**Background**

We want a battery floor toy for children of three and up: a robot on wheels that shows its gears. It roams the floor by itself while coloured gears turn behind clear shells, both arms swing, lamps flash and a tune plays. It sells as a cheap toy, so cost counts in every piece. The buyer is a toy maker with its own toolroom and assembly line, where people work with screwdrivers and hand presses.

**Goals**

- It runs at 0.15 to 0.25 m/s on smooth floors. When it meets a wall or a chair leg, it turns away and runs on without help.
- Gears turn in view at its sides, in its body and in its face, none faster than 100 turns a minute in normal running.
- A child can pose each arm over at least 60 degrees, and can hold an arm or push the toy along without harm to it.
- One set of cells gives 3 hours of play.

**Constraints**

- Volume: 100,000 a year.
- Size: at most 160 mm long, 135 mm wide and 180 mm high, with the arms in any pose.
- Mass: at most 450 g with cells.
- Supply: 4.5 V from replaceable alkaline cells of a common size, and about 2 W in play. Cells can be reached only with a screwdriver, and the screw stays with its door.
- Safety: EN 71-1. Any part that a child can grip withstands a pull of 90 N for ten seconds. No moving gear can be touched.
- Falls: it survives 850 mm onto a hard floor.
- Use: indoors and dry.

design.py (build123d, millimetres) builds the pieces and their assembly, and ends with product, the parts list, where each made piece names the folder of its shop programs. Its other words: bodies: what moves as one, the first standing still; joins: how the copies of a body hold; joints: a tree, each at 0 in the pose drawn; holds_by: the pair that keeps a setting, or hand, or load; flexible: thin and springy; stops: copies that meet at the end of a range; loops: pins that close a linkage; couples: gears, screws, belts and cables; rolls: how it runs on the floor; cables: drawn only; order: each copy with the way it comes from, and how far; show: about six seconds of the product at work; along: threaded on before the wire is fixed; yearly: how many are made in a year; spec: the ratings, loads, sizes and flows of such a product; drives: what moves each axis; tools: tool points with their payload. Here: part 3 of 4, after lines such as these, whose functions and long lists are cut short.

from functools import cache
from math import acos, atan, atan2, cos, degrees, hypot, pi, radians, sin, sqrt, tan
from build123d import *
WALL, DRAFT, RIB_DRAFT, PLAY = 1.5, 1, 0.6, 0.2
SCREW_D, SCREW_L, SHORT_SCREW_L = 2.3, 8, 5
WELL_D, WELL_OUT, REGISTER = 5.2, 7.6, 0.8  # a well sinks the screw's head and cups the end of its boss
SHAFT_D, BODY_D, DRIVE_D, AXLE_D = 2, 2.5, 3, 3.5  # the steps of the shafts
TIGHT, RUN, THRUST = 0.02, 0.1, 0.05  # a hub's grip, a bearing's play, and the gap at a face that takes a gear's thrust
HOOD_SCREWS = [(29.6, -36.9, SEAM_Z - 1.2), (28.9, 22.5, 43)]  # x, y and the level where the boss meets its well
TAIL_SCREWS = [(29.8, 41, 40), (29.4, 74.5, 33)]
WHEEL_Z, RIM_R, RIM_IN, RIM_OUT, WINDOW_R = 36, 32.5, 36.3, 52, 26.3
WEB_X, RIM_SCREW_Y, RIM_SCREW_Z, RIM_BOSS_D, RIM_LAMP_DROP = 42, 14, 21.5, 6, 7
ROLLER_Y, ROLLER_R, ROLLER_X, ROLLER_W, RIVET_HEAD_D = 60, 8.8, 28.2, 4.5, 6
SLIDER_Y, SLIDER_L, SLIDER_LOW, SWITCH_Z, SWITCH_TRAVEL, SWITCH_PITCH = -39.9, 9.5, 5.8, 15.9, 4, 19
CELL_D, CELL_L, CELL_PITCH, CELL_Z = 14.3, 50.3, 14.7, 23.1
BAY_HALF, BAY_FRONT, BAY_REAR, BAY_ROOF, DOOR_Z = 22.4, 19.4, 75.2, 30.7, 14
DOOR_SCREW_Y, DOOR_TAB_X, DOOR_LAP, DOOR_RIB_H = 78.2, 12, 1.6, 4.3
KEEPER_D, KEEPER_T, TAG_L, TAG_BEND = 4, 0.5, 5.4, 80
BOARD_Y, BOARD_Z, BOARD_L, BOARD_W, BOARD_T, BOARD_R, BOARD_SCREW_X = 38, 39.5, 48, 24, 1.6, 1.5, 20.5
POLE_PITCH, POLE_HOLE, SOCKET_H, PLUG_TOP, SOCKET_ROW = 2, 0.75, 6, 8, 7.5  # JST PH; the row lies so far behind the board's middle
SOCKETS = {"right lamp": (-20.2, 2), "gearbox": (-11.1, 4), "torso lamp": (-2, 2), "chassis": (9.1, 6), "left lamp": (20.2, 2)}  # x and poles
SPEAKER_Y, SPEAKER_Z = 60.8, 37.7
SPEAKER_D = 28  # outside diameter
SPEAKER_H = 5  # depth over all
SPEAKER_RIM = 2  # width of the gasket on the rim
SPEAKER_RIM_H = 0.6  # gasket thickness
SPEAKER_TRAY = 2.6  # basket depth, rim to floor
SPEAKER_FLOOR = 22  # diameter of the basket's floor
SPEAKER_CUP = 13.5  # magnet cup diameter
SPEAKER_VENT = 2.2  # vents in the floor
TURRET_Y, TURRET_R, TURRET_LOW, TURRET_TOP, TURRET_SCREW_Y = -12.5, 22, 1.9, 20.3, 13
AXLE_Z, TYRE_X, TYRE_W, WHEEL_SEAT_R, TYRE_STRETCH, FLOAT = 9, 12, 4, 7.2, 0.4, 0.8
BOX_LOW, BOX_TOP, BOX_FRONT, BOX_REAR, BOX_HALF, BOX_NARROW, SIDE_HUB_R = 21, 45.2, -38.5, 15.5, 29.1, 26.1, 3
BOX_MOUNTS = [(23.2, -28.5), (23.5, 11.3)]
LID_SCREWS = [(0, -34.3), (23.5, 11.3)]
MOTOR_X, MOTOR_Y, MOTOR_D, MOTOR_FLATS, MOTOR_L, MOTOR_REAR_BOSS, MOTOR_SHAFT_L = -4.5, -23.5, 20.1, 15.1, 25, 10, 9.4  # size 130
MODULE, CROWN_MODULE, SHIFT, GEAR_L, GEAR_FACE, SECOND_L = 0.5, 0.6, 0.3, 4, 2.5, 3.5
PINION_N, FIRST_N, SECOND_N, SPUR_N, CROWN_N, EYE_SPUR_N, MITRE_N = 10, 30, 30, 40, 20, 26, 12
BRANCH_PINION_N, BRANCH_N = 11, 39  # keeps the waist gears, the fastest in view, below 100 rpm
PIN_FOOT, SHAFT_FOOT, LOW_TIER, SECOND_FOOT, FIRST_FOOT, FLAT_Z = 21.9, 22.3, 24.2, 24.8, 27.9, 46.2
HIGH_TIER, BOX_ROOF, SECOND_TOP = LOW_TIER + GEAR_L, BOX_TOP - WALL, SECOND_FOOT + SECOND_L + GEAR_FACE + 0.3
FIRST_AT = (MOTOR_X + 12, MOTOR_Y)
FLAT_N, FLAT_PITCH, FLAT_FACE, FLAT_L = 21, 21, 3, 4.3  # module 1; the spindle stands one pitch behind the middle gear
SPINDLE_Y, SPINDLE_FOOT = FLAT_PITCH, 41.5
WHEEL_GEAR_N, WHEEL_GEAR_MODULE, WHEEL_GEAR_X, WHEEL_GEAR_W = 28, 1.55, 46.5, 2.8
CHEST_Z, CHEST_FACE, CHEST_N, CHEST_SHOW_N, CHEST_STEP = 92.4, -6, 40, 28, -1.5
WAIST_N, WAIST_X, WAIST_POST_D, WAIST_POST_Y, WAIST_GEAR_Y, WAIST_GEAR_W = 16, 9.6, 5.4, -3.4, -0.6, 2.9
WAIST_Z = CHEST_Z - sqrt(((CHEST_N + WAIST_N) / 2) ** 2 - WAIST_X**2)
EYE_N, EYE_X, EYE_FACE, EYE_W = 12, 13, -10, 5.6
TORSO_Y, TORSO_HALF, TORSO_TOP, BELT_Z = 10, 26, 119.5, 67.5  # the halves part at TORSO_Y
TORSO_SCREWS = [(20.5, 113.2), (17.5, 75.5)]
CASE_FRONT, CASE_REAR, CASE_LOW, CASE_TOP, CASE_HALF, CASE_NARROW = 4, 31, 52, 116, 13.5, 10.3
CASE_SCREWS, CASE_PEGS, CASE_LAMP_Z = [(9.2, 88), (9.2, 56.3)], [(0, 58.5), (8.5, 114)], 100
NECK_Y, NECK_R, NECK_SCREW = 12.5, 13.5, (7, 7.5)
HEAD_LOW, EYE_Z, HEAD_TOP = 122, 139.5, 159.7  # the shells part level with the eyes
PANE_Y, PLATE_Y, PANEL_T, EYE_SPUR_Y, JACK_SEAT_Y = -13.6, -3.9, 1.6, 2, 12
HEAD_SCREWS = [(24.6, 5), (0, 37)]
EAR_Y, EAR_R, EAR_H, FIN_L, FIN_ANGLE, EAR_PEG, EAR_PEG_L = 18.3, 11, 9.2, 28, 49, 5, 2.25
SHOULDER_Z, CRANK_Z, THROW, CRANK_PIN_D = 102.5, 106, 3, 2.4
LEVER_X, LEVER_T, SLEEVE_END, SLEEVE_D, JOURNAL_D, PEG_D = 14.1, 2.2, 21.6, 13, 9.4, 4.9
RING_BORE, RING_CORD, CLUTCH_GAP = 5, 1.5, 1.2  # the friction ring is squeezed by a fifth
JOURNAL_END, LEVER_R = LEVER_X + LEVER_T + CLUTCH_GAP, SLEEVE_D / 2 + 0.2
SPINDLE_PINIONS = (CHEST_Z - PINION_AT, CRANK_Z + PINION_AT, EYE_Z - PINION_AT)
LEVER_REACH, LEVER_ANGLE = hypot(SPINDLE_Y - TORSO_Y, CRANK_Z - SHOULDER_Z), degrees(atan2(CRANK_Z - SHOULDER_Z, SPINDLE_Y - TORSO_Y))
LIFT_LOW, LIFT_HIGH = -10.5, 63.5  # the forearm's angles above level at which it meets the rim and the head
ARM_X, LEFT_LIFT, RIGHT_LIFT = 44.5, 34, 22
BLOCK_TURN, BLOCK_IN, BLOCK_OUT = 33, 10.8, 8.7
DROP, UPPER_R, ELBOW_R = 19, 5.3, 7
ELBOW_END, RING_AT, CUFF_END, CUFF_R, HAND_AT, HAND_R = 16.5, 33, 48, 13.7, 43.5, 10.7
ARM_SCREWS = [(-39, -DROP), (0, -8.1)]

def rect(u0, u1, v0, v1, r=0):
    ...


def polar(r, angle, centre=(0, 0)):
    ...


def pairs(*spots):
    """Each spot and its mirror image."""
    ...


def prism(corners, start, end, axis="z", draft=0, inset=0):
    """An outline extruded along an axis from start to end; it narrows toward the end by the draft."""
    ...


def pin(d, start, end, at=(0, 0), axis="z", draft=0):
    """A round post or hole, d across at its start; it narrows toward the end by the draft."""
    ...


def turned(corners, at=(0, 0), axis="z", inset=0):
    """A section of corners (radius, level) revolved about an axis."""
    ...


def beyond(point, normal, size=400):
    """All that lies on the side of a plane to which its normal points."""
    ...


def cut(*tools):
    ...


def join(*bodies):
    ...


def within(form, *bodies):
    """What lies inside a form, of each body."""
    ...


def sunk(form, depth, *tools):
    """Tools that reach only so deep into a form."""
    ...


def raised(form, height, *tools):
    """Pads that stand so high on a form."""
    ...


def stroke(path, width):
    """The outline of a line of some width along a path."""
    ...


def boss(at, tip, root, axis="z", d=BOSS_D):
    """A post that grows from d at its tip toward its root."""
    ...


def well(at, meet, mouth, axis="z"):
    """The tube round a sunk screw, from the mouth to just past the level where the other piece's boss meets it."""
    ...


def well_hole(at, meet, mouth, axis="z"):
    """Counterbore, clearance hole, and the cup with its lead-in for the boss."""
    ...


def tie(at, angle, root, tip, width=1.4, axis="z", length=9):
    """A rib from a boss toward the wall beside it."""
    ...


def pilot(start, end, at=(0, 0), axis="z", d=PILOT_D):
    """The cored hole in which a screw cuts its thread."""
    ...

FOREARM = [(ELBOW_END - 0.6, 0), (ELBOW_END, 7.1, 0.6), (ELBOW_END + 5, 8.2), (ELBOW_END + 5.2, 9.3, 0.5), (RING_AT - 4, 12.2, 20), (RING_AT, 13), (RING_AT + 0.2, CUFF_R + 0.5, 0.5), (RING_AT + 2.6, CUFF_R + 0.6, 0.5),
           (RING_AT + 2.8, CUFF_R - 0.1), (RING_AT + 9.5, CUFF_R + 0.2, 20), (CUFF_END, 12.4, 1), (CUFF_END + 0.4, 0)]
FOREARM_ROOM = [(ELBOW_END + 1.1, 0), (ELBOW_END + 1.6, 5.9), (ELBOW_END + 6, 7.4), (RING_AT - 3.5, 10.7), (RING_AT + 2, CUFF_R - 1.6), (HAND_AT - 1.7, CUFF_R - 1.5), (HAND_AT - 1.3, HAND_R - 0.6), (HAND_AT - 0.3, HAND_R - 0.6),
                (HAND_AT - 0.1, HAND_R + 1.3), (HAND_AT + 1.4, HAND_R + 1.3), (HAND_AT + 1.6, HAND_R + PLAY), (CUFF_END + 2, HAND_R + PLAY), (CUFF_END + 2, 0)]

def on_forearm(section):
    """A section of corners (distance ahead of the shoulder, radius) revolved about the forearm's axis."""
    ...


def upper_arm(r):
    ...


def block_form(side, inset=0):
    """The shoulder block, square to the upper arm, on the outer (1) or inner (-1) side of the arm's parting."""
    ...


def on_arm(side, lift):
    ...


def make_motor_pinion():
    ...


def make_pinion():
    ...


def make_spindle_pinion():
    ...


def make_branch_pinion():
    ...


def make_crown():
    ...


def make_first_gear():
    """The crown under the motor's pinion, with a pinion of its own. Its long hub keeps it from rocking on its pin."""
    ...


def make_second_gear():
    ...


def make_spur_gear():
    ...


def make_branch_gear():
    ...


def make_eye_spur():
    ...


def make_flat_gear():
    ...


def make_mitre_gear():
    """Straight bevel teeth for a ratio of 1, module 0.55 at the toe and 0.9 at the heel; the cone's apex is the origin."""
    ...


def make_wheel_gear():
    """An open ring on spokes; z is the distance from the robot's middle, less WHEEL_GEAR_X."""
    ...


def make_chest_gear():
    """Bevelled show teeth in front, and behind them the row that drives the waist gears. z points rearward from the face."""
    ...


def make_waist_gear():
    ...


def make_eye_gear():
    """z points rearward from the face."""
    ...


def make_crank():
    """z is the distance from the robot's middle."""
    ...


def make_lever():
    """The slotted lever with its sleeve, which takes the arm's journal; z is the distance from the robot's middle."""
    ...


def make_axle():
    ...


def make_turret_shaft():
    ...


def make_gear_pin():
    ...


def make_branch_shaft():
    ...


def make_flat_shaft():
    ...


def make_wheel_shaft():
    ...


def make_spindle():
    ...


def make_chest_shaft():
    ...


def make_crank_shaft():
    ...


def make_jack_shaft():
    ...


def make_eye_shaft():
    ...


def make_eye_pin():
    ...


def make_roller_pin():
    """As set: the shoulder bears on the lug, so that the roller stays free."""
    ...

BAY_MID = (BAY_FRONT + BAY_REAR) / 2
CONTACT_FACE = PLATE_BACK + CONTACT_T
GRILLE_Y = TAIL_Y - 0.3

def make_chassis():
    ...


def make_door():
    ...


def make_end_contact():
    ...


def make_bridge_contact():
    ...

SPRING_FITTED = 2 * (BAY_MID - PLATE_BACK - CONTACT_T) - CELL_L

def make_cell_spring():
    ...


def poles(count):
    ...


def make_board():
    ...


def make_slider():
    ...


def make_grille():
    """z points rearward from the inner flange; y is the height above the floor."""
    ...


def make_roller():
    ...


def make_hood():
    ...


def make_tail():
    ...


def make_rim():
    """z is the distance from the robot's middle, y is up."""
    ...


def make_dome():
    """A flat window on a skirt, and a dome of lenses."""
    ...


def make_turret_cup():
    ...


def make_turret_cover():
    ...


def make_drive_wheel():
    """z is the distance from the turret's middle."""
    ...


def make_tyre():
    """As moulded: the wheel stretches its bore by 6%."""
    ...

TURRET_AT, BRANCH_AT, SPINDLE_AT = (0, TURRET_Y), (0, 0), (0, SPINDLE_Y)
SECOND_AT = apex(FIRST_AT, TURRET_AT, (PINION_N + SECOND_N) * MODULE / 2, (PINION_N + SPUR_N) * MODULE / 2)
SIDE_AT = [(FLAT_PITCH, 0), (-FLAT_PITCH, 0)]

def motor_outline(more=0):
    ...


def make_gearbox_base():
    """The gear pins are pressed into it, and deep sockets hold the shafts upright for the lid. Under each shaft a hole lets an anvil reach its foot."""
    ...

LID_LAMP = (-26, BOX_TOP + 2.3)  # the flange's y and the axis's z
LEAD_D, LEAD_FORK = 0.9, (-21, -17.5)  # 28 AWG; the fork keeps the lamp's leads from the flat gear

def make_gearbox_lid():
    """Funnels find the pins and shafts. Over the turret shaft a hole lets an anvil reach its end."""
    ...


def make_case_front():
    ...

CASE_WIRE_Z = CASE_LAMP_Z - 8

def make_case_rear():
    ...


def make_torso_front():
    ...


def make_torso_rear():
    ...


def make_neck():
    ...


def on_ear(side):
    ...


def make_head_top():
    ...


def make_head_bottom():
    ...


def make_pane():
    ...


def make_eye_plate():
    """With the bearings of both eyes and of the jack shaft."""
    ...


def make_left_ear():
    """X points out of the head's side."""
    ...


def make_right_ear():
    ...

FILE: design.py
# ---------------------------------------------------------------- arms

def arm_half(side):
    """The outer (1) or inner (-1) half of the left arm."""
    tilt = Rot(-BLOCK_TURN, 0, 0)
    with BuildPart() as half:
        join(block_form(side), upper_arm(UPPER_R), on_forearm(FOREARM))
        join(tilt * turned([(0, -8), (4.9, -8), (4.7, -11.2, 0.6), (0, -11.3)], (0, 0.5), "y"), tilt * prism(rect(-2.6, 2.6, -0.1, 1.1, 0.5), -10.5, -11.7, "y"),  # the button with its bar
             tilt * turned([(0, -10), (6.7, -10), (6.4, -12.4, 0.8), (0, -12.6)]))  # the ring where the upper arm leaves the block
        band = on_forearm([(RING_AT - 3.2, 11.6), (RING_AT - 2.9, 12.85), (RING_AT + 0.15, 13.5), (RING_AT + 0.15, 12.2)])  # a second step behind the ring, broken at the pocket
        join(band - prism([(-RING_AT - 0.5, -DROP - 4.6), (-RING_AT + 4, -DROP - 7.6), (-RING_AT + 4, -DROP + 7.6), (-RING_AT - 0.5, -DROP + 4.6)], 3, 16, "x", -DRAFT) if side > 0 else band)
        if side > 0:
            join(tilt * prism([(-6.3, -3.5, 1.5), (5.8, -5, 1.5), (8, 0.5, 1.5), (5, 7.3, 2), (-4, 7.6, 2), (-6.3, 4.5, 1.5)], BLOCK_OUT - 1.3, BLOCK_OUT + 1.3, "x", 18))
        cut(block_form(side, WALL), upper_arm(UPPER_R - 1.4), on_forearm(FOREARM_ROOM), beyond((0, 0, 0), (-side, 0, 0)))
    return half.part


def forearm_skin(inset):
    return on_forearm([(ELBOW_END, 0), *[(c[0], c[1] - inset, *c[2:]) for c in FOREARM[1:-1]], (CUFF_END, 0)])


def arm_clip(side):
    return block_form(side, 0.7).fuse(forearm_skin(0.7))


@cache
def make_left_arm_outer():
    flutes = [prism(rect(-ELBOW_END - 4.6, -ELBOW_END - 0.9, -DROP + z - 0.35, -DROP + z + 0.35), 3, 12, "x") for z in (-5.2, -2.8, 0, 2.8, 5.2)]
    pocket = prism([(-RING_AT + 9, -DROP - 4), (-RING_AT + 9, -DROP + 4), (-RING_AT + 1.8, -DROP + 5), (-RING_AT + 1.8, -DROP - 5)], 3, 16, "x")
    loop = prism(stroke([(-RING_AT - 2.2, -DROP - 5), (-RING_AT - 5.5, -DROP - 4), (-RING_AT - 6.8, -DROP), (-RING_AT - 5.5, -DROP + 4), (-RING_AT - 2.2, -DROP + 5)], 1.5), 3, 18, "x")
    with BuildPart() as arm:
        add(arm_half(1))
        cut(*sunk(forearm_skin, 0.4, *flutes, pocket))
        cut(*sunk(forearm_skin, 0.75, prism(rect(-RING_AT + 5, -RING_AT + 8.7, -DROP - 3.7, -DROP + 3.7), 3, 16, "x")))  # the pocket's deeper step
        join(*raised(forearm_skin, 0.6, loop, prism(rect(-RING_AT - 5.1, -RING_AT - 3.4, -DROP - 2.4, -DROP + 2.4, 0.8), 3, 18, "x")))  # with the pad inside it
        join(*within(arm_clip(1), *[boss(at, -REGISTER, 14, "x") for at in ARM_SCREWS], tie(ARM_SCREWS[1], -90, 14, 0.3, 4.2, "x")), prism(rect(-HAND_AT - 1.6, -HAND_AT + 0.4, -DROP - 1, -DROP + 1), HAND_R + 0.3, HAND_R + 1.6, "x"))  # the key for the hand
        cut(*[pilot(-1, depth, at, "x") for at, depth in zip(ARM_SCREWS, (11.5, BLOCK_OUT - 1.4))])
    return arm.part


@cache
def make_left_arm_inner():
    """With the hollow journal, and the peg for friction ring, lever and washer."""
    shoulder, end, tip = JOURNAL_END - ARM_X, LEVER_X - ARM_X, LEVER_X + SCREW_L - ARM_X
    with BuildPart() as arm:
        add(arm_half(-1))
        join(boss((0, 0), shoulder, 0.7 - BLOCK_IN, "x", JOURNAL_D), boss((0, 0), end, shoulder, "x", PEG_D))
        join(*within(arm_clip(-1), *[well(at, -REGISTER, -15, "x") for at in ARM_SCREWS]))
        cut(*[well_hole(at, -REGISTER, -15.5, "x") for at in ARM_SCREWS], pin(JOURNAL_D - 3, 2 - BLOCK_IN, tip, axis="x", draft=RIB_DRAFT), pilot(end, tip, axis="x"))
    return arm.part


def make_right_arm_outer():
    with BuildPart() as arm:
        add(mirror(make_left_arm_outer(), Plane.YZ, mode=Mode.PRIVATE))
    return arm.part


def make_right_arm_inner():
    with BuildPart() as arm:
        add(mirror(make_left_arm_inner(), Plane.YZ, mode=Mode.PRIVATE))
    return arm.part


def key_notch():
    return prism(rect(HAND_R + 0.1, HAND_R + 3, -1.2, 1.2), -1, 1.3)


def make_fist():
    """z runs along the forearm from the flange, x points outward, y up."""
    wrist = CUFF_END - HAND_AT + 0.5
    fingers = [(-4.9, 4.2, 7.1, 17.6), (-6.2, 5, 2.4, 18.6), (-6.2, 5, -2.4, 18.4), (-4.9, 4.2, -7.1, 17.2)]  # inner and outer edge, height, knuckle
    digits = [(rect(x0, x1, y - 2.85, y + 2.85, 2.7), top, 0.7, 2.3) for x0, x1, y, top in fingers] + [(rect(-9.4, -4.4, 0.3, 5.9, 2.4), 13, 2, 2), (rect(-3.6, 9.3, -7.9, 7.9, 5.2), 15, 11, 1.8),
              (rect(0, 7.6, -7.4, 7.4, 3), 16.2, 5, 1.6), (rect(0, 10, -6, 6, 4.4), 10.6, 4, 1.2)]  # then the thumb, and the back of the hand with its two ridges
    with BuildPart() as fist:
        add(turned([(0, 0), (HAND_R + 1.1, 0), (HAND_R + 1.1, 1.3), (HAND_R, 1.3), (HAND_R - 0.1, wrist, 0.8), (0, wrist + 0.6)]))
        for corners, top, draft, r in digits:
            digit = prism(corners, wrist - 0.8, top, draft=draft)
            add(digit.fillet(r, digit.faces().sort_by(Axis.Z)[-1].edges()))
        cut(pin(2 * HAND_R - 3, 0, wrist - 1.3, draft=2), prism(rect(-3, 3.2, -7.4, 7.4, 2), 1, 15, draft=2), prism(rect(-2.5, 8.3, -6.8, 6.8, 4.2), 1, 12.6, draft=11), key_notch())
    return fist.part


def make_cannon():
    mouth, r = CUFF_END - HAND_AT + 3.6, HAND_R
    dish = lambda sink: turned([(0, mouth - 4.4 - sink), (3.2, mouth - 4.4 - sink), (r - 1.9, mouth - 0.6 - sink), (r - 1.7, mouth + 1), (0, mouth + 1)])
    with BuildPart() as cannon:
        add(turned([(0, mouth), (r - 0.7, mouth, 0.5), (r, mouth - 3.6), (r + 0.05, 1.3), (r + 1.1, 1.3), (r + 1.1, 0), (r - 1.4, 0), (r - 1.9, mouth - 2.6), (3.6, mouth - 6.1), (0, mouth - 6.1)]))
        cut(dish(0), key_notch())
        cut(*within(dish(0.45), *[prism(stroke([polar(3.4, a), polar(r - 2.1, a)], 0.7), 0, mouth) for a in range(0, 360, 36)]))
        add(turned([(0, mouth - 5), (2.95, mouth - 5), (2.8, mouth - 0.2, 2.7), (0, mouth - 0.2)]))
        cut(turned([(0, 0), (1.6, 0), (1.4, mouth - 1.7, 1.3), (0, mouth - 1.7)]))
    return cannon.part


# ---------------------------------------------------------------- bought parts

def screw(length):
    """Pan-head tapping screw; the head bears at z = 0."""
    with BuildPart() as part:
        add(turned([(0, 1.9), (1.45, 1.9), (2.2, 1.1), (2.2, 0), (SCREW_D / 2, 0), (SCREW_D / 2, 1.85 - length), (0.25, -length), (0, -length)]))
        with Locations((0, 0, 1.9)):
            Box(2.2, 0.5, 2, mode=Mode.SUBTRACT)
            Box(0.5, 2.2, 2, mode=Mode.SUBTRACT)
    return part.part


def make_screw():
    return screw(SCREW_L)


def make_short_screw():
    return screw(SHORT_SCREW_L)


def ring(inner, outer, thickness):
    with BuildPart() as part:
        add(pin(outer, 0, thickness))
        cut(pin(inner, 0, thickness))
    return part.part


def make_washer():
    return ring(3.2, 9, 0.8)


def make_keeper():
    """It grips the door screw's thread, and is drawn at that thread's size."""
    return ring(SCREW_D, KEEPER_D, KEEPER_T)


def make_friction_ring():
    """Between the arm's journal and the lever, at 50 Shore: the arm slips here at about 45 mN m, ten times what its weight asks."""
    with BuildPart() as part:
        Torus((RING_BORE + RING_CORD) / 2, RING_CORD / 2)
    return part.part


def make_cell():
    with BuildPart() as cell:
        add(turned([(0, 0), (CELL_D / 2, 0, 0.5), (CELL_D / 2, CELL_L - 1.2, 0.5), (2.55, CELL_L - 1.2), (2.55, CELL_L), (0, CELL_L)]))
    return cell.part


def make_lamp():
    with BuildPart() as lamp:
        add(turned([(0, 0), (1.9, 0), (1.9, 1), (1.5, 1), (1.5, 5.16, 1.45), (0, 5.16)]))
        with Locations((-1.27, 0, -2), (1.27, 0, -2)):
            Box(0.5, 0.5, 4)
    return lamp.part


def make_motor():
    with BuildPart() as motor:
        add(prism(motor_outline(), -MOTOR_L, 0))
        fillet(motor.faces().sort_by(Axis.Z)[-1].edges(), 0.9)
        join(pin(6.1, 0, 1.6), pin(MOTOR_REAR_BOSS, -MOTOR_L - 2, -MOTOR_L))
        cut(pin(SHAFT_D + 0.04, -2.6, 2))
        with Locations((-6.6, 0, -MOTOR_L - 1.5), (6.6, 0, -MOTOR_L - 1.5)):
            Box(0.4, 2, 3)  # terminals
    return motor.part


def make_motor_shaft():
    with BuildPart() as rod:
        add(pin(SHAFT_D, -2.5, MOTOR_SHAFT_L))
        chamfer(rod.edges().group_by(Axis.Z)[-1], 0.2)
    return rod.part


def make_switch():
    """Slide switch with a mounting plate; the lever points down from z = 0."""
    with BuildPart() as switch:
        with BuildSketch():
            SlotOverall(SWITCH_PITCH + 5, 5)
            with Locations((-SWITCH_PITCH / 2, 0), (SWITCH_PITCH / 2, 0)):
                Circle(1.25, mode=Mode.SUBTRACT)
        extrude(amount=0.5)
        add(prism(rect(-6.3, 6.3, -2.5, 2.5), 0.5, 4.8))
        cut(prism(rect(-1.35 - SWITCH_TRAVEL / 2, 1.35 + SWITCH_TRAVEL / 2, -0.85, 0.85), 0, 1))
        with Locations(*[(x, 0, 6) for x in (-3, 0, 3)]):
            Box(1.4, 0.4, 2.6)  # solder tags
    return switch.part


def make_switch_lever():
    with BuildPart() as lever:
        add(prism(rect(-1.25, 1.25, -0.75, 0.75), -4, 0.95))
    return lever.part


def socket_plan(count, inset=0):
    half = poles(count)[-1] + 1.95
    return rect(inset - half, half - inset, inset - 2.8, 1.7 - inset)


def plug_key(count):
    return prism(rect(-poles(count)[-1] + 0.5, poles(count)[-1] - 0.5, 1.2, 1.7), 1.5, SOCKET_H)


def socket(count):
    """Shrouded header, JST PH, on the board at z = 0; the slot in one wall keys the plug."""
    with BuildPart() as header:
        add(prism(socket_plan(count), 0, SOCKET_H))
        cut(prism(socket_plan(count, 0.5), 1.5, SOCKET_H), plug_key(count))
        join(*[prism(rect(x - 0.25, x + 0.25, -0.25, 0.25), -3.4, 5) for x in poles(count)])
    return header.part


def plug(count):
    """Housing with crimped contacts, JST PH, as it sits in its socket, where it holds by friction."""
    with BuildPart() as housing:
        join(prism(socket_plan(count, 0.5 - TIGHT), 1.5, SOCKET_H), prism(socket_plan(count), SOCKET_H, PLUG_TOP), plug_key(count))
        cut(*[hole for x in poles(count) for hole in (prism(rect(x - 0.25, x + 0.25, -0.25, 0.25), 1.5, 5.2), prism(rect(x - 0.65, x + 0.65, -0.65, 0.65), SOCKET_H, PLUG_TOP))])
    return housing.part


def make_lamp_socket():
    return socket(SOCKETS["left lamp"][1])


def make_gearbox_socket():
    return socket(SOCKETS["gearbox"][1])


def make_chassis_socket():
    return socket(SOCKETS["chassis"][1])


def make_lamp_plug():
    return plug(SOCKETS["left lamp"][1])


def make_gearbox_plug():
    return plug(SOCKETS["gearbox"][1])


def make_chassis_plug():
    return plug(SOCKETS["chassis"][1])


def make_speaker_basket():
    a, b, g = SPEAKER_D / 2 - SPEAKER_RIM - 0.8, SPEAKER_FLOOR / 2, -SPEAKER_RIM_H
    with BuildPart() as basket:
        with BuildSketch(Plane.XZ):  # 0.5 mm sheet, pressed to a tray with a flat rim
            with BuildLine():
                Polyline((0, -SPEAKER_TRAY), (b, -SPEAKER_TRAY), (a, g), (SPEAKER_D / 2, g), (SPEAKER_D / 2, g - 0.5), (a + 0.5, g - 0.5), (b + 0.4, -SPEAKER_TRAY - 0.5), (0, -SPEAKER_TRAY - 0.5), close=True)
            make_face()
        revolve(axis=Axis.Z)
        with PolarLocations((SPEAKER_CUP + SPEAKER_FLOOR) / 4, 6):
            Cylinder(SPEAKER_VENT / 2, 100, mode=Mode.SUBTRACT)
        with Locations((0, 0, -SPEAKER_H)):
            Cylinder(SPEAKER_CUP / 2, SPEAKER_H - SPEAKER_TRAY, align=(Align.CENTER, Align.CENTER, Align.MIN))  # the magnet in its cup
        fillet(basket.edges().group_by(Axis.Z)[0], 0.5)
    return basket.part


def make_speaker_cone():
    a, g, c = SPEAKER_D / 2 - SPEAKER_RIM, -SPEAKER_RIM_H, SPEAKER_CUP * 0.36
    roll, low = 0.07 * SPEAKER_D, -SPEAKER_TRAY + 0.6
    with BuildPart() as cone:
        with BuildSketch(Plane.XZ):  # rim, roll, cone and dome: one curve drawn twice, 0.25 mm apart
            with BuildLine():
                for up in (0, 0.25):
                    Line((a - 0.02, g + up), (a - 0.8, g + up))
                    ThreePointArc((a - 0.8, g + up), (a - 0.8 - roll / 2, g + up + 0.1 * roll), (a - 0.8 - roll, g + up))
                    Line((a - 0.8 - roll, g + up), (c, low + up))
                    ThreePointArc((c, low + up), (c / 2, low + up + 0.19 * c), (0, low + up + 0.25 * c))
                Line((a - 0.02, g), (a - 0.02, g + 0.25))
                Line((0, low + 0.25 * c), (0, low + 0.25 * c + 0.25))
            make_face()
        revolve(axis=Axis.Z)
    return cone.part


def make_speaker_gasket():
    with BuildPart() as gasket:
        Cylinder(SPEAKER_D / 2, SPEAKER_RIM_H, align=(Align.CENTER, Align.CENTER, Align.MAX))
        Cylinder(SPEAKER_D / 2 - SPEAKER_RIM, SPEAKER_RIM_H, align=(Align.CENTER, Align.CENTER, Align.MAX), mode=Mode.SUBTRACT)
    return gasket.part


def make_speaker_terminals():
    wide = (SPEAKER_FLOOR - SPEAKER_CUP) / 2 - 0.6
    with BuildPart() as terminals:
        with Locations((0, -(SPEAKER_FLOOR + SPEAKER_CUP) / 4, -SPEAKER_TRAY - 0.5)):
            Box(SPEAKER_CUP * 0.38, wide, 0.6, align=(Align.CENTER, Align.CENTER, Align.MAX))
        with Locations((-SPEAKER_CUP * 0.1, -(SPEAKER_FLOOR + SPEAKER_CUP) / 4, -SPEAKER_TRAY - 1.1), (SPEAKER_CUP * 0.1, -(SPEAKER_FLOOR + SPEAKER_CUP) / 4, -SPEAKER_TRAY - 1.1)):
            Cylinder(min(wide, SPEAKER_CUP * 0.2) * 0.4, 0.2, align=(Align.CENTER, Align.CENTER, Align.MAX))  # solder
    return terminals.part


# ---------------------------------------------------------------- places

UP, DOWN, LEFT, RIGHT, FRONT, REAR = (0, 0, 1), (0, 0, -1), (1, 0, 0), (-1, 0, 0), (0, -1, 0), (0, 1, 0)
SIDES = (1, -1)  # left, right


def seat(origin, z_dir, x_dir=None, turn=0):
    return Plane(origin, x_dir or (LEFT if not z_dir[0] else UP), z_dir).location * Rot(0, 0, turn)


def upright(at, z, turn=0):
    return Pos(*at, z) * Rot(0, 0, turn)


def rearward(x, y, z, turn=0):
    """z to the rear, x to the left; turn is counted from x toward the floor."""
    return seat((x, y, z), REAR, LEFT, turn)


def meshed(at, count, mate_at, mate_count, mate_turn):
    """The turn at which a gear's gaps take the teeth of its mate."""
    line = degrees(atan2(at[1] - mate_at[1], at[0] - mate_at[0]))
    return line + 180 + 180 / count - (mate_turn - line) * mate_count / count


def outward(side, x, y, z, x_dir=None):
    return seat((side * x, y, z), (side, 0, 0), x_dir or (0, side, 0))


SECOND_TURN = meshed(SECOND_AT, SECOND_N, FIRST_AT, PINION_N, 180)
LEVER_WAY = (0, *polar(1, LEVER_ANGLE))
REAR_END = Pos(0, 2 * BAY_MID, 0) * Rot(0, 0, 180)
CELL_SEATS = [turn * seat((x, CONTACT_FACE + CELL_L, CELL_Z), FRONT) for x, turn in ((-CELL_PITCH, Pos()), (0, REAR_END), (CELL_PITCH, Pos()))]
ARMS = {1: on_arm(1, LEFT_LIFT), -1: on_arm(-1, RIGHT_LIFT)}
HANDS = {s: ARMS[s] * seat((0, -HAND_AT, -DROP), FRONT, (s, 0, 0)) for s in SIDES}
CLUTCH_X = LEVER_X - 0.8
LAMP_SEATS = [*[outward(s, WEB_X - 2, 0, WHEEL_Z - RIM_LAMP_DROP) for s in SIDES], seat((0, LID_LAMP[0] + 1, LID_LAMP[1]), FRONT), rearward(0, CASE_REAR - WALL - 1, CASE_LAMP_Z)]
SOCKET_SEATS = {name: Pos(x, BOARD_Y + SOCKET_ROW, BOARD_Z + BOARD_T) for name, (x, _) in SOCKETS.items()}
LAMP_SOCKETS = [SOCKET_SEATS[f"{name} lamp"] for name in ("left", "right", "torso")]

if __name__ == "__main__":
    pinion, crown, flat_gear, mitre, eye_spur, eye_gear = make_pinion(), make_crown(), make_flat_gear(), make_mitre_gear(), make_eye_spur(), make_eye_gear()
    gear_pin, flat_shaft, wheel_shaft, crank_shaft, roller_pin = make_gear_pin(), make_flat_shaft(), make_wheel_shaft(), make_crank_shaft(), make_roller_pin()
    spindle_pinion, lamp_socket, lamp_plug = make_spindle_pinion(), make_lamp_socket(), make_lamp_plug()
    rim, dome, wheel_gear, roller, drive_wheel, tyre, waist_gear, crank, lever = make_rim(), make_dome(), make_wheel_gear(), make_roller(), make_drive_wheel(), make_tyre(), make_waist_gear(), make_crank(), make_lever()
    end_contact, bridge_contact, cell_spring, cell, lamp = make_end_contact(), make_bridge_contact(), make_cell_spring(), make_cell(), make_lamp()
    long_screw, short_screw, washer, friction_ring = make_screw(), make_short_screw(), make_washer(), make_friction_ring()
    assembly = Compound(children=[
        Pos() * make_chassis(),  # Chassis-1
        Pos() * make_hood(),  # Hood-1
        Pos() * make_tail(),  # Tail cover-1
        seat((0, GRILLE_Y - 3, 0), REAR, RIGHT) * make_grille(),  # Grille-1
        Pos() * make_door(),  # Battery door-1
        seat((0, DOOR_SCREW_Y, DOOR_Z), DOWN) * long_screw,  # Door screw-1
        Pos(0, DOOR_SCREW_Y, DOOR_Z + WALL) * make_keeper(),  # Retaining washer-1
        *[seat((x, y, z - WALL), DOWN) * long_screw for x, y, z in pairs(*HOOD_SCREWS)],  # Hood screw
        *[seat((x, y, z - WALL), DOWN) * long_screw for x, y, z in pairs(*TAIL_SCREWS)],  # Tail screw
        *[outward(s, ROLLER_X, ROLLER_Y, ROLLER_R) * roller for s in SIDES],  # Roller
        *[outward(s, 0, ROLLER_Y, ROLLER_R) * roller_pin for s in SIDES],  # Roller pin
        *[outward(s, 0, 0, WHEEL_Z) * rim for s in SIDES],  # Rim
        *[outward(s, 0, 0, WHEEL_Z) * dome for s in SIDES],  # Dome
        *[outward(s, WEB_X + WALL, y, RIM_SCREW_Z) * long_screw for s in SIDES for y in (-RIM_SCREW_Y, RIM_SCREW_Y)],  # Rim screw
        # electrics
        *[end * seat((-CELL_PITCH, CONTACT_FACE, CELL_Z), FRONT) * end_contact for end in (Pos(), REAR_END)],  # End contact
        *[end * seat((0, CONTACT_FACE, CELL_Z), FRONT) * bridge_contact for end in (Pos(), REAR_END)],  # Bridge contact
        *[place * Pos(0, 0, -SPRING_FITTED) * cell_spring for place in CELL_SEATS],  # Cell spring
        *[place * cell for place in CELL_SEATS],  # Cell
        Pos(0, SLIDER_Y, SWITCH_Z) * make_switch(),  # Switch-1
        Pos(SWITCH_TRAVEL / 2, SLIDER_Y, SWITCH_Z) * make_switch_lever(),  # Switch lever-1
        Pos(SWITCH_TRAVEL / 2, SLIDER_Y, 0) * make_slider(),  # Slider-1
        *[Pos(s * SWITCH_PITCH / 2, SLIDER_Y, SWITCH_Z + 0.5) * short_screw for s in SIDES],  # Switch screw
        Pos(0, BOARD_Y, BOARD_Z) * make_board(),  # Board-1
        *[Pos(s * BOARD_SCREW_X, BOARD_Y, BOARD_Z + BOARD_T) * long_screw for s in SIDES],  # Board screw
        *[place * lamp_socket for place in LAMP_SOCKETS],  # Lamp socket
        *[place * lamp_plug for place in LAMP_SOCKETS],  # Lamp plug
        SOCKET_SEATS["gearbox"] * make_gearbox_socket(),  # Gearbox socket-1
        SOCKET_SEATS["gearbox"] * make_gearbox_plug(),  # Gearbox plug-1
        SOCKET_SEATS["chassis"] * make_chassis_socket(),  # Chassis socket-1
        SOCKET_SEATS["chassis"] * make_chassis_plug(),  # Chassis plug-1
        Pos(0, SPEAKER_Y, SPEAKER_Z) * make_speaker_basket(),  # Speaker basket-1
        Pos(0, SPEAKER_Y, SPEAKER_Z) * make_speaker_cone(),  # Speaker cone-1
        Pos(0, SPEAKER_Y, SPEAKER_Z) * make_speaker_gasket(),  # Speaker gasket-1
        Pos(0, SPEAKER_Y, SPEAKER_Z) * make_speaker_terminals(),  # Speaker terminals-1
        *[place * lamp for place in LAMP_SEATS],  # Lamp
        # turret
        upright(TURRET_AT, 0) * make_turret_cup(),  # Turret cup-1
        upright(TURRET_AT, 0) * make_turret_cover(),  # Turret cover-1
        *[seat((0, TURRET_Y + s * TURRET_SCREW_Y, AXLE_Z - REGISTER - WALL), DOWN) * long_screw for s in SIDES],  # Turret screw
        outward(1, 0, TURRET_Y, AXLE_Z) * make_axle(),  # Axle-1
        seat((0, TURRET_Y, AXLE_Z), LEFT, UP, 180 / MITRE_N) * mitre,  # Mitre gear-1
        *[outward(s, 0, TURRET_Y, AXLE_Z) * drive_wheel for s in SIDES],  # Drive wheel
        *[outward(s, 0, TURRET_Y, AXLE_Z) * tyre for s in SIDES],  # Tyre
        upright(TURRET_AT, 0) * make_turret_shaft(),  # Turret shaft-1
        upright(TURRET_AT, AXLE_Z) * mitre,  # Mitre gear-2
        # gearbox
        Pos() * make_gearbox_base(),  # Gearbox base-1
        Pos() * make_gearbox_lid(),  # Gearbox lid-1
        *[upright(at, WHEEL_Z + REGISTER + WALL) * long_screw for at in pairs(*LID_SCREWS)],  # Lid screw
        *[seat((*at, BOX_LOW - REGISTER - WALL), DOWN) * long_screw for at in pairs(*BOX_MOUNTS)],  # Gearbox screw
        outward(1, MOTOR_X, MOTOR_Y, WHEEL_Z) * make_motor(),  # Motor-1
        outward(1, MOTOR_X, MOTOR_Y, WHEEL_Z) * make_motor_shaft(),  # Motor shaft-1
        outward(1, MOTOR_X + 2.1, MOTOR_Y, WHEEL_Z, DOWN) * make_motor_pinion(),  # Motor pinion-1
        *[upright(at, 0) * gear_pin for at in (FIRST_AT, SECOND_AT)],  # Gear pin
        upright(FIRST_AT, WHEEL_Z, 180) * make_first_gear(),  # First gear-1
        upright(SECOND_AT, SECOND_FOOT, SECOND_TURN) * make_second_gear(),  # Second gear-1
        upright(TURRET_AT, LOW_TIER, meshed(TURRET_AT, SPUR_N, SECOND_AT, PINION_N, SECOND_TURN)) * make_spur_gear(),  # Spur gear-1
        upright(TURRET_AT, HIGH_TIER, 90) * make_branch_pinion(),  # Branch pinion-1
        upright(BRANCH_AT, HIGH_TIER, meshed(BRANCH_AT, BRANCH_N, TURRET_AT, BRANCH_PINION_N, 90)) * make_branch_gear(),  # Branch gear-1
        upright(BRANCH_AT, 0) * make_branch_shaft(),  # Branch shaft-1
        *[upright(at, 0) * flat_shaft for at in SIDE_AT],  # Flat shaft
        *[upright(at, FLAT_Z, meshed(at, FLAT_N, BRANCH_AT, FLAT_N, 0)) * flat_gear for at in SIDE_AT],  # Flat gear
        upright(BRANCH_AT, FLAT_Z) * flat_gear,  # Link gear-1
        upright(SPINDLE_AT, FLAT_Z, meshed(SPINDLE_AT, FLAT_N, BRANCH_AT, FLAT_N, 0)) * flat_gear,  # Link gear-2
        *[upright(at, BOX_ROOF - PLAY - GEAR_L) * pinion for at in SIDE_AT],  # Pinion
        *[seat((s * FLAT_PITCH, 0, WHEEL_Z), (-s, 0, 0), UP) * crown for s in SIDES],  # Crown
        *[outward(s, 0, 0, WHEEL_Z) * wheel_shaft for s in SIDES],  # Wheel shaft
        *[outward(s, WHEEL_GEAR_X, 0, WHEEL_Z) * wheel_gear for s in SIDES],  # Wheel gear
        # inner case
        Pos() * make_case_front(),  # Case front-1
        Pos() * make_case_rear(),  # Case rear-1
        *[rearward(x, SPINDLE_Y + REGISTER + WALL, z) * long_screw for x, z in pairs(*CASE_SCREWS)],  # Case screw
        upright(SPINDLE_AT, 0) * make_spindle(),  # Spindle-1
        *[upright(SPINDLE_AT, z - GEAR_L / 2, turn) * spindle_pinion for z, turn in zip(SPINDLE_PINIONS, (90, 0))],  # Spindle pinion
        upright(SPINDLE_AT, SPINDLE_PINIONS[2] - GEAR_L / 2, 90) * pinion,  # Pinion-3
        *[seat((0, SPINDLE_Y, z), REAR, DOWN) * crown for z in (CHEST_Z, EYE_Z)],  # Crown
        *[seat((0, SPINDLE_Y, CRANK_Z), (-s, 0, 0), UP) * crown for s in SIDES],  # Crown
        rearward(0, 0, CHEST_Z) * make_chest_shaft(),  # Chest shaft-1
        rearward(0, CHEST_FACE, CHEST_Z) * make_chest_gear(),  # Chest gear-1
        *[rearward(s * WAIST_X, WAIST_GEAR_Y, WAIST_Z, meshed((s * WAIST_X, -WAIST_Z), WAIST_N, (0, -CHEST_Z), CHEST_N, 0)) * waist_gear for s in SIDES],  # Waist gear
        *[outward(s, 0, SPINDLE_Y, CRANK_Z) * crank_shaft for s in SIDES],  # Crank shaft
        *[outward(s, 0, SPINDLE_Y, CRANK_Z, LEVER_WAY) * crank for s in SIDES],  # Crank
        # torso and arms
        Pos() * make_torso_front(),  # Torso front-1
        Pos() * make_torso_rear(),  # Torso rear-1
        *[rearward(x, TORSO_Y + REGISTER + WALL, z) * long_screw for x, z in pairs(*TORSO_SCREWS)],  # Torso screw
        *[outward(s, 0, TORSO_Y, SHOULDER_Z, LEVER_WAY) * lever for s in SIDES],  # Lever
        *[outward(s, JOURNAL_END - CLUTCH_GAP / 2, TORSO_Y, SHOULDER_Z) * friction_ring for s in SIDES],  # Friction ring
        *[outward(s, CLUTCH_X, TORSO_Y, SHOULDER_Z) * washer for s in SIDES],  # Clutch washer
        *[seat((s * CLUTCH_X, TORSO_Y, SHOULDER_Z), (-s, 0, 0)) * long_screw for s in SIDES],  # Clutch screw
        ARMS[1] * make_left_arm_inner(),  # Left arm inner-1
        ARMS[1] * make_left_arm_outer(),  # Left arm outer-1
        ARMS[-1] * make_right_arm_inner(),  # Right arm inner-1
        ARMS[-1] * make_right_arm_outer(),  # Right arm outer-1
        *[ARMS[s] * outward(-s, REGISTER + WALL, y, z) * long_screw for s in SIDES for y, z in ARM_SCREWS],  # Arm screw
        HANDS[1] * make_fist(),  # Fist-1
        HANDS[-1] * make_cannon(),  # Cannon-1
        # head
        Pos(0, NECK_Y, 0) * make_neck(),  # Neck-1

        *[upright(at, HEAD_LOW + 2 * WALL) * long_screw for at in pairs(NECK_SCREW)],  # Neck screw
        Pos() * make_head_bottom(),  # Head bottom-1
        Pos() * make_head_top(),  # Head top-1
        *[seat((*at, EYE_Z - REGISTER - WALL), DOWN) * long_screw for at in pairs(*HEAD_SCREWS)],  # Head screw
        Pos(0, PANE_Y, 0) * make_pane(),  # Window-1
        Pos(0, PLATE_Y, 0) * make_eye_plate(),  # Eye plate-1
        rearward(EYE_X, EYE_FACE, EYE_Z, 6) * eye_gear,  # Yellow eye gear-1
        rearward(-EYE_X, EYE_FACE, EYE_Z, meshed((-EYE_X, 0), EYE_N, (EYE_X, 0), EYE_N, 6)) * eye_gear,  # Red eye gear-1
        rearward(EYE_X, 0, EYE_Z) * make_eye_shaft(),  # Eye shaft-1
        rearward(-EYE_X, 0, EYE_Z) * make_eye_pin(),  # Eye pin-1
        rearward(0, 0, EYE_Z) * make_jack_shaft(),  # Jack shaft-1
        rearward(0, EYE_SPUR_Y, EYE_Z) * eye_spur,  # Eye spur-1
        rearward(EYE_X, EYE_SPUR_Y, EYE_Z, 180 / EYE_SPUR_N) * eye_spur,  # Eye spur-2
        on_ear(1) * make_left_ear(),  # Left ear-1
        on_ear(-1) * make_right_ear(),  # Right ear-1
        *[on_ear(s) * outward(-s, EAR_PEG_L, 0, 0) * washer for s in SIDES],  # Ear washer
        *[on_ear(s) * outward(-s, EAR_PEG_L + 0.8, 0, 0) * long_screw for s in SIDES],  # Ear screw
    ])


# ---------------------------------------------------------------- product

TEAL, NAVY, LIME, YELLOW, WHITE = "#1f8799 plastic", "#26335f plastic", "#b4d43a plastic", "#f6c52e plastic", "#ece8dc plastic"
POM, STEEL, PC = "acetal (POM)", "cold-heading steel C10C", "PC"  # the clear pieces carry screws and shoulders, and must not shatter in a fall
MOTOR, SWITCH = "small brushed DC motor 130, 4.5 V, 12000 rpm, 2.5 W, knurled shaft", "slide switch SPDT with mounting plate, 4 mm travel, 1 A 30 V"
SPEAKER = "small loudspeaker 28 x 5, 32 ohm, 0.25 W"


def made(name, finish, material="ABS", folder=None, **more):
    return {name: {"folder": folder or name.lower().replace(" ", "_"), "material": material, "finish": finish, **more}}


def copies(name, *numbers):
    return [f"{name}-{n}" for n in numbers]


def upto(name, count):
    return copies(name, *range(1, count + 1))


def hinge(name, at, axis, on="frame", **more):
    return {"name": name, "type": "hinge", "on": on, "moves": name, "at": list(at), "axis": list(axis), **more}


def couple(follows, drive, ratio, *between):
    return {"follows": follows, "drive": drive, "ratio": ratio, "between": list(between)}


def put(what, way=None, travel=None, **more):
    return {"put": [what] if isinstance(what, str) else what, **({"from": list(way), "travel": travel} if way else {}), **more}


def group(name, *steps):
    return {"group": name, "steps": list(steps)}


def way_of(place, local=UP):
    return tuple(round(v, 4) for v in (place * Pos(local)).position - place.position)


def wire(colour, *spots):
    """A lead through these points."""
    spots = [Vector(*p) for p in spots]
    ways = [((b - a).normalized() if (b - a).length else Vector()) + ((c - b).normalized() if (c - b).length else Vector()) for a, b, c in zip(spots[:1] + spots, spots, spots[1:] + spots[-1:])]
    return {"d": LEAD_D, "finish": f"{colour} plastic", "through": [["frame", [round(v, 2) for v in p], [round(v, 3) for v in w.normalized()]] for p, w in zip(spots, ways)]}


def plugged(name, pole, way=-1):
    """Out of a plug's top, and over in a bow to the front (-1) or the rear (1)."""
    x, count = SOCKETS[name]
    x, y, z = x + poles(count)[pole], BOARD_Y + SOCKET_ROW, BOARD_Z + BOARD_T
    return [(x, y, z + SOCKET_H + 0.4), (x, y, z + PLUG_TOP - 0.6), *[(x, *polar(3.5, 90 + way * a, (y + way * 3.5, z + PLUG_TOP + 0.4))) for a in (80, 40, 0, -45)]]


def arm_steps(side, name, hand, n):
    inward = (-side, 0, 0)
    return group(f"{name.lower()} arm", put(f"{name} arm outer-1"), put(hand, inward, 30), put(f"{name} arm inner-1", inward, 30), put(copies("Arm screw", 2 * n - 1, 2 * n), inward, 25),
                 put(f"Friction ring-{n}", inward, 10), put(f"Lever-{n}", inward, 20), put(f"Clutch washer-{n}", inward, 10), put(f"Clutch screw-{n}", inward, 12))


def ear_steps(side, name, n):
    inward = way_of(on_ear(side), (-side, 0, 0))
    return group(f"{name.lower()} ear", put(f"{name} ear-1"), put(f"Ear washer-{n}", inward, 10), put(f"Ear screw-{n}", inward, 12))


def round_gearbox(side, name, pole, lane):
    """From a plug over the board's front corner, between the screw well and the gearbox, into the passage along the side wall. The lanes lie one over the other."""
    return [*plugged(name, pole), (side * (20.5 - lane), 32.5, 45.3), (side * (21.3 - lane), 25.5, 42.6 + 0.2 * lane), (side * (22.6 - 0.4 * lane), 20.3, 37.6 + lane), (side * 27, 16.9, 34.6 + lane), (side * 31.3, 11.5, 31.6 + lane)]


def round_board(pole, lane):
    """From the chassis plug down behind the board, beside the speaker."""
    return [*plugged("chassis", pole, 1), (13.6 + 1.1 * lane, 52.3, 43), (15 + 1.1 * lane, 52, 37.8)]


POLES = ((0, "red"), (1, "black"))
TAG_Y, TAG_Z = CONTACT_FACE + 2.1, BAY_ROOF + 2.6
LEADS = [
    wire("black", *round_board(0, 0)[:-2], (9, 54, 44), (15.5, 57, 39.5), (17.6, 62, TAG_Z + 1.5), (17.3, 68.5, TAG_Z + 0.4), (CELL_PITCH, 2 * BAY_MID - TAG_Y, TAG_Z)),
    wire("red", *round_board(1, 0), (13.5, 47.5, TAG_Z + 3), (7, 41, TAG_Z + 2), (-4, 35, TAG_Z), (-CELL_PITCH + 1.5, 26, TAG_Z), (-CELL_PITCH, TAG_Y, TAG_Z)),
    *[wire("green", *round_board(4 + k, 1 + k), (15 + k, 47.5 - k, 34.6 - k), (8, 44.5 - k, 33.9 - 0.5 * k), (x + 1, 46.5 - k, 33.7), (x, SPEAKER_Y - 9.8, SPEAKER_Z - 3.9)) for k, x in ((0, 1.4), (1, -1.4))],
    *[wire("red", *round_gearbox(1, "chassis", 3 - k, 2 + k), (30.6, 0, 30.3 + k), (31, -10, 24 + k), (31.3, -22, 18.3 + k), (26.6, -32.7, 18.5 + k), (18, -39.6, 19 + k), (9, -42 + k, 21.3), (3 * k, SLIDER_Y - 0.3, SWITCH_Z + 6.6)) for k in (0, 1)],
    *[wire("yellow", *round_gearbox(s, f"{name} lamp", k if s < 0 else 1 - k, k), (s * 32.6, 3.6 - 2.6 * k, 29), (s * (WEB_X - 5.8), 1.27 - 2.54 * k, WHEEL_Z - RIM_LAMP_DROP)) for name, s in (("left", 1), ("right", -1)) for k in (0, 1)],
    *[wire(colour, *round_gearbox(-1, "gearbox", 1 - k, 3 - k), (-30.9, 0, 30.3 - k), (-32.2, MOTOR_Y + 12 - 7 * k, 30.5 - 1.5 * k), (-32.4, MOTOR_Y + 7.5 - 12.5 * k, 32.5 - 2.5 * k), (-31.8, MOTOR_Y + 6.6 - 13.2 * k, WHEEL_Z - 0.8)) for k, colour in POLES],
    *[wire("blue", *round_gearbox(-1, "gearbox", 2 + k, 4 + k), (-31.5, 1, 31.3 + k), (-31.3, -6 + k, 33.5 + k), (-30.6, -11 + k, 41 + k), (-27.5, LEAD_FORK[1], 45.3 + k), (*LEAD_FORK, 45.8 + k), (-14, LEAD_FORK[1], 45.8 + k), (-5, -17.5 + k, 46.2),
           (2.54 * k - 1.27, LID_LAMP[0] + 4.8, LID_LAMP[1])) for k in (0, 1)],
    *[wire("white", *plugged("torso lamp", k), (x - 0.5, 36.2, 50.8), (x, 33.4, 51.9), (x, 32.5, 55.5), (x, 32.5, 61), (x, 32.9, 87), (x, 30.4, CASE_WIRE_Z), (1.5 * x, 25.5, 95), (2.54 * x, CASE_REAR - 6, CASE_LAMP_Z - 0.2)) for k, x in ((0, -0.5), (1, 0.5))]]
CONNECTORS = [("Lamp", 1), ("Lamp", 2), ("Lamp", 3), ("Gearbox", 1), ("Chassis", 1)]
SHAFT_GEARS = {"Axle-1": ["Mitre gear-1", "Drive wheel-1", "Drive wheel-2"], "Turret shaft-1": ["Mitre gear-2", "Spur gear-1", "Branch pinion-1"], "Motor shaft-1": ["Motor pinion-1"],
               "Flat shaft-1": ["Pinion-1", "Flat gear-1"], "Flat shaft-2": ["Pinion-2", "Flat gear-2"], "Branch shaft-1": ["Branch gear-1", "Link gear-1"],
               "Wheel shaft-1": ["Crown-1", "Wheel gear-1"], "Wheel shaft-2": ["Crown-2", "Wheel gear-2"], "Spindle-1": ["Link gear-2", *upto("Spindle pinion", 2), "Pinion-3"],
               "Chest shaft-1": ["Crown-3", "Chest gear-1"], "Jack shaft-1": ["Crown-4", "Eye spur-1"], "Crank shaft-1": ["Crown-5", "Crank-1"], "Crank shaft-2": ["Crown-6", "Crank-2"],
               "Eye shaft-1": ["Yellow eye gear-1", "Eye spur-2"], "Eye pin-1": ["Red eye gear-1"]}
SHAFT_NAMES = ["drive wheels", "turret shaft", "motor", "left flat gear", "right flat gear", "branch", "left wheel gear", "right wheel gear", "spindle", "chest gear", "jack shaft", "left crank", "right crank", "left eye", "right eye"]
CROWN_RATIO, ARM_CYCLE = PINION_N / CROWN_N, 360 * BRANCH_N / BRANCH_PINION_N * CROWN_N / PINION_N  # degrees of the drive wheels for one swing to and fro
SWING = round(degrees(atan(THROW / sqrt(LEVER_REACH**2 - THROW**2))), 1)
bodies = {"frame": [], **{name: [shaft_copy, *gears] for name, (shaft_copy, gears) in zip(SHAFT_NAMES, SHAFT_GEARS.items())},
          "turret": ["Turret cup-1", "Turret cover-1", *upto("Turret screw", 2)], "first gear": ["First gear-1"], "second gear": ["Second gear-1"],
          "left waist gear": ["Waist gear-1"], "right waist gear": ["Waist gear-2"], "left roller": ["Roller-1"], "right roller": ["Roller-2"], "switch": ["Slider-1", "Switch lever-1"],
          "left shoulder": ["Lever-1"], "right shoulder": ["Lever-2"],
          "left pose": ["Left arm inner-1", "Left arm outer-1", "Fist-1", "Arm screw-1", "Arm screw-2", "Friction ring-1", "Clutch washer-1", "Clutch screw-1"],
          "right pose": ["Right arm inner-1", "Right arm outer-1", "Cannon-1", "Arm screw-3", "Arm screw-4", "Friction ring-2", "Clutch washer-2", "Clutch screw-2"]}
bodies["drive wheels"] += upto("Tyre", 2)
HANDED = [("left", 1, 1, LEFT_LIFT), ("right", -1, 2, RIGHT_LIFT)]

product = {
    "name": "Transparent gear robot toy",
    "yearly": 100000,
    "pieces": {
        **made("Chassis", TEAL), **made("Hood", "clear", PC), **made("Tail cover", TEAL), **made("Grille", "clear", PC), **made("Battery door", TEAL), **made("Slider", "#e0492a plastic"),
        **made("Roller", TEAL), **made("Rim", "#ff7f24 plastic"), **made("Dome", "clear", PC), **made("Wheel gear", "#cdd04a plastic"),
        **made("Turret cup", "#33474f plastic"), **made("Turret cover", "#33474f plastic"), **made("Drive wheel", WHITE), **made("Tyre", "dark grey rubber", "TPE"),
        **made("Gearbox base", TEAL), **made("Gearbox lid", TEAL), **made("Mitre gear", WHITE, POM), **made("Pinion", WHITE, "PA6"), **made("Spindle pinion", WHITE, "PA6"), **made("Motor pinion", WHITE, "PA6"),
        **made("First gear", WHITE, POM), **made("Second gear", WHITE, "PA6"), **made("Spur gear", WHITE, POM), **made("Crown", WHITE, POM), **made("Flat gear", LIME), **made("Link gear", NAVY, folder="flat_gear"),
        **made("Branch pinion", WHITE, "PA6"), **made("Branch gear", WHITE, POM),
        **made("Eye spur", WHITE, POM),
        **made("Case front", NAVY), **made("Case rear", NAVY), **made("Chest gear", LIME), **made("Waist gear", "#3fb3c4 plastic"), **made("Crank", WHITE, POM), **made("Lever", "#2a5d9c plastic", POM),
        **made("Torso front", "clear", PC), **made("Torso rear", "clear", PC), **made("Neck", "#1b4f66 plastic"), **made("Head top", TEAL), **made("Head bottom", TEAL), **made("Window", "clear", PC), **made("Eye plate", "#d9d4d0 plastic"),
        **made("Yellow eye gear", "#f4d04e plastic", folder="eye_gear"), **made("Red eye gear", "#dd5040 plastic", folder="eye_gear"), **made("Left ear", YELLOW), **made("Right ear", YELLOW),
        **made("Left arm inner", TEAL), **made("Left arm outer", TEAL), **made("Right arm inner", TEAL), **made("Right arm outer", TEAL), **made("Fist", NAVY), **made("Cannon", NAVY),
        **{k: v for name in ("Axle", "Turret shaft", "Gear pin", "Branch shaft", "Flat shaft", "Wheel shaft", "Spindle", "Chest shaft", "Crank shaft", "Jack shaft", "Eye shaft", "Eye pin") for k, v in made(name, "nickel", STEEL).items()},
        **made("Roller pin", "nickel", STEEL, set=True),
        **made("End contact", "nickel", "brass C260", set=True), **made("Bridge contact", "nickel", "brass C260", set=True), **made("Cell spring", "nickel", "spring steel"), **made("Board", "green", "FR4"),
        **{f"{name} screw": {"bought": f"TAPPING {SCREW_D}x{SCREW_L}", "finish": "blackened steel" if name == "Lid" else "zinc steel"} for name in "Door Hood Tail Rim Board Turret Lid Gearbox Case Torso Clutch Arm Neck Head Ear".split()},
        "Switch screw": {"bought": f"TAPPING {SCREW_D}x{SHORT_SCREW_L}"},
        **{name: {"bought": "large or penny washer ISO7093 M3, 9 x 0.8, zinc steel", "material": "steel", "finish": "zinc steel", "grams": 0.35} for name in ("Clutch washer", "Ear washer")},
        "Retaining washer": {"bought": f"screw retaining washer, PA, {KEEPER_D} x {KEEPER_T}", "material": "PA6", "finish": "white plastic", "grams": 0.01},
        "Friction ring": {"bought": f"ORING {RING_BORE}x{RING_CORD}", "material": "silicone"},
        "Cell": {"bought": "CELL AA"},
        "Lamp": {"bought": "LED 3", "finish": "clear"},
        **{f"{name} {part}": {"bought": words.format(count), "material": "PA6", "finish": "white plastic", "grams": round(0.04 * count, 2)} for name, count in (("Lamp", 2), ("Gearbox", 4), ("Chassis", 6))
           for part, words in (("socket", "board socket JST B{}B-PH-K-S, 2 mm pitch, 2 A"), ("plug", "keyed crimp plug JST PHR-{}, 2 mm pitch, 2 A"))},
        "Motor": {"bought": MOTOR, "material": "steel", "finish": "zinc steel", "grams": 16.6},
        "Motor shaft": {"bought": MOTOR, "material": "steel", "finish": "steel", "grams": 0.27},
        "Switch": {"bought": SWITCH, "material": "zinc steel", "finish": "zinc steel", "grams": 0.9},
        "Switch lever": {"bought": SWITCH, "material": "pom", "finish": "black plastic", "grams": 0.04},
        "Speaker basket": {"bought": SPEAKER, "material": "zinc steel", "finish": "zinc steel", "grams": 5.2},
        "Speaker cone": {"bought": SPEAKER, "material": "paper or polyester film", "finish": "black", "grams": 0.16, "flexible": True},
        "Speaker gasket": {"bought": SPEAKER, "material": "grey board", "finish": "grey", "grams": 0.08},
        "Speaker terminals": {"bought": SPEAKER, "material": "epoxy board with solder pads", "finish": "green", "grams": 0.03},
    },
    "bodies": bodies,
    "joins": [*[[gear, shaft_copy, "press"] for shaft_copy, gears in SHAFT_GEARS.items() for gear in gears],
              *[[f"{a}-{n}", f"{b}-{n}", how] for a, b, how in (("Tyre", "Drive wheel", "press"), ("Dome", "Rim", "glue"), ("Lamp", "Rim", "glue")) for n in (1, 2)],
              *[[copy, "Chassis-1", "stake"] for name in ("Roller pin", "End contact", "Bridge contact") for copy in upto(name, 2)], *[[copy, "Gearbox base-1", "press"] for copy in upto("Gear pin", 2)],
              *[j for name, n in CONNECTORS for j in ([f"{name} socket-{n}", "Board-1", "solder"], [f"{name} plug-{n}", f"{name} socket-{n}", "press"])],
              ["Cell spring-1", "Bridge contact-2", "solder"], ["Cell spring-2", "Bridge contact-1", "solder"], ["Cell spring-3", "End contact-2", "solder"],
              ["Speaker basket-1", "Chassis-1", "glue"], ["Lamp-3", "Gearbox lid-1", "glue"], ["Lamp-4", "Case rear-1", "glue"]],
    "joints": [
        # The turret rides free on its shaft: while it keeps its heading the mitres turn the wheels, and when these are held it swivels with the shaft.
        hinge("turret shaft", (*TURRET_AT, LOW_TIER), UP), hinge("turret", (*TURRET_AT, TURRET_TOP - WALL), UP, "turret shaft"), hinge("drive wheels", (*TURRET_AT, AXLE_Z), LEFT, "turret"),
        hinge("second gear", (*SECOND_AT, HIGH_TIER), UP), hinge("first gear", (*FIRST_AT, HIGH_TIER + GEAR_L), UP), hinge("motor", (MOTOR_X, MOTOR_Y, WHEEL_Z), LEFT),
        hinge("branch", (*BRANCH_AT, BOX_ROOF), UP), hinge("spindle", (*SPINDLE_AT, CHEST_Z), UP), hinge("chest gear", (0, CASE_FRONT, CHEST_Z), REAR), hinge("jack shaft", (0, JACK_SEAT_Y, EYE_Z), REAR),
        *[joint for name, s, n, lift in HANDED for joint in (
            hinge(f"{name} flat gear", (s * FLAT_PITCH, 0, BOX_ROOF), UP), hinge(f"{name} wheel gear", (s * RIM_IN, 0, WHEEL_Z), LEFT), hinge(f"{name} waist gear", (s * WAIST_X, 1, WAIST_Z), REAR),
            hinge(f"{name} eye", (s * EYE_X, PLATE_Y, EYE_Z), REAR), hinge(f"{name} roller", (s * (ROLLER_X + 2), ROLLER_Y, ROLLER_R), LEFT), hinge(f"{name} crank", (s * (CASE_NARROW - 2), SPINDLE_Y, CRANK_Z), LEFT),
            hinge(f"{name} shoulder", (s * TORSO_HALF, TORSO_Y, SHOULDER_Z), RIGHT, range=[-SWING, SWING]),
            # the slip clutch: a child poses the arm here, and it gives when the swinging arm is held or meets rim or head
            hinge(f"{name} pose", (s * SLEEVE_END, TORSO_Y, SHOULDER_Z), RIGHT, f"{name} shoulder", range=[LIFT_LOW - lift, LIFT_HIGH - lift], holds_by=[f"Friction ring-{n}", f"Lever-{n}"]))],
        {"name": "switch", "type": "slide", "on": "frame", "moves": "switch", "at": [0, SLIDER_Y, SWITCH_Z], "axis": list(LEFT), "range": [-SWITCH_TRAVEL, 0], "holds_by": ["Switch lever-1", "Switch-1"]}],
    "stops": [{"joint": f"{name} pose", "at": end - lift, "between": [f"{name.title()} arm {half}-1", mate]}
              for name, s, n, lift in HANDED for end, half, mate in ((LIFT_LOW, "inner", f"Rim-{n}"), (LIFT_HIGH, "inner", "Head bottom-1"))],
    "couples": [
        couple("drive wheels", "turret", 1, "Mitre gear-1", "Mitre gear-2"), couple("second gear", "turret shaft", -SPUR_N / PINION_N, "Second gear-1", "Spur gear-1"),
        couple("first gear", "second gear", -SECOND_N / PINION_N, "First gear-1", "Second gear-1"), couple("motor", "first gear", -FIRST_N / PINION_N, "Motor pinion-1", "First gear-1"),
        couple("branch", "turret shaft", -BRANCH_PINION_N / BRANCH_N, "Branch gear-1", "Branch pinion-1"), couple("spindle", "branch", -1, "Link gear-2", "Link gear-1"),
        couple("chest gear", "spindle", -CROWN_RATIO, "Crown-3", "Spindle pinion-1"), couple("jack shaft", "spindle", -CROWN_RATIO, "Crown-4", "Pinion-3"),
        couple("left eye", "jack shaft", -1, "Eye spur-2", "Eye spur-1"), couple("right eye", "left eye", -1, "Red eye gear-1", "Yellow eye gear-1"),
        *[c for name, s, n, lift in HANDED for c in (
            couple(f"{name} flat gear", "branch", -1, f"Flat gear-{n}", "Link gear-1"), couple(f"{name} wheel gear", f"{name} flat gear", -s * CROWN_RATIO, f"Crown-{n}", f"Pinion-{n}"),
            couple(f"{name} waist gear", "chest gear", -CHEST_N / WAIST_N, f"Waist gear-{n}", "Chest gear-1"), couple(f"{name} crank", "spindle", -s * CROWN_RATIO, f"Crown-{n + 4}", "Spindle pinion-2"))]],
    "loops": [{"type": "slot", "between": [f"{name} shoulder", f"{name} crank"], "at": [s * (LEVER_X + 1), *polar(THROW, LEVER_ANGLE, (SPINDLE_Y, CRANK_Z))], "axis": list(LEFT), "along": list(LEVER_WAY)} for name, s, n, lift in HANDED],
    "rolls": {"along": list(FRONT), "wheels": [["drive wheels", "Tyre-1", "Tyre-2"], ["left roller", "Roller-1"], ["right roller", "Roller-2"]], "driven_by": "drive wheels"},
    # Behind fuse, diode, transistors, shunt and the cells' own resistance the motor gives 0.7 mN m at 7,200 rpm and 2.7 mN m stalled;
    # through 36:1 at six tenths efficiency that is 0.19 m/s on the floor, and 28 turns or swings a minute of eyes, chest, wheel gears and arms.
    "drives": [{"joint": "turret shaft", "by": ["Motor-1", "Motor shaft-1"], "rated": 0.015, "peak": 0.058, "speed": 1200}],
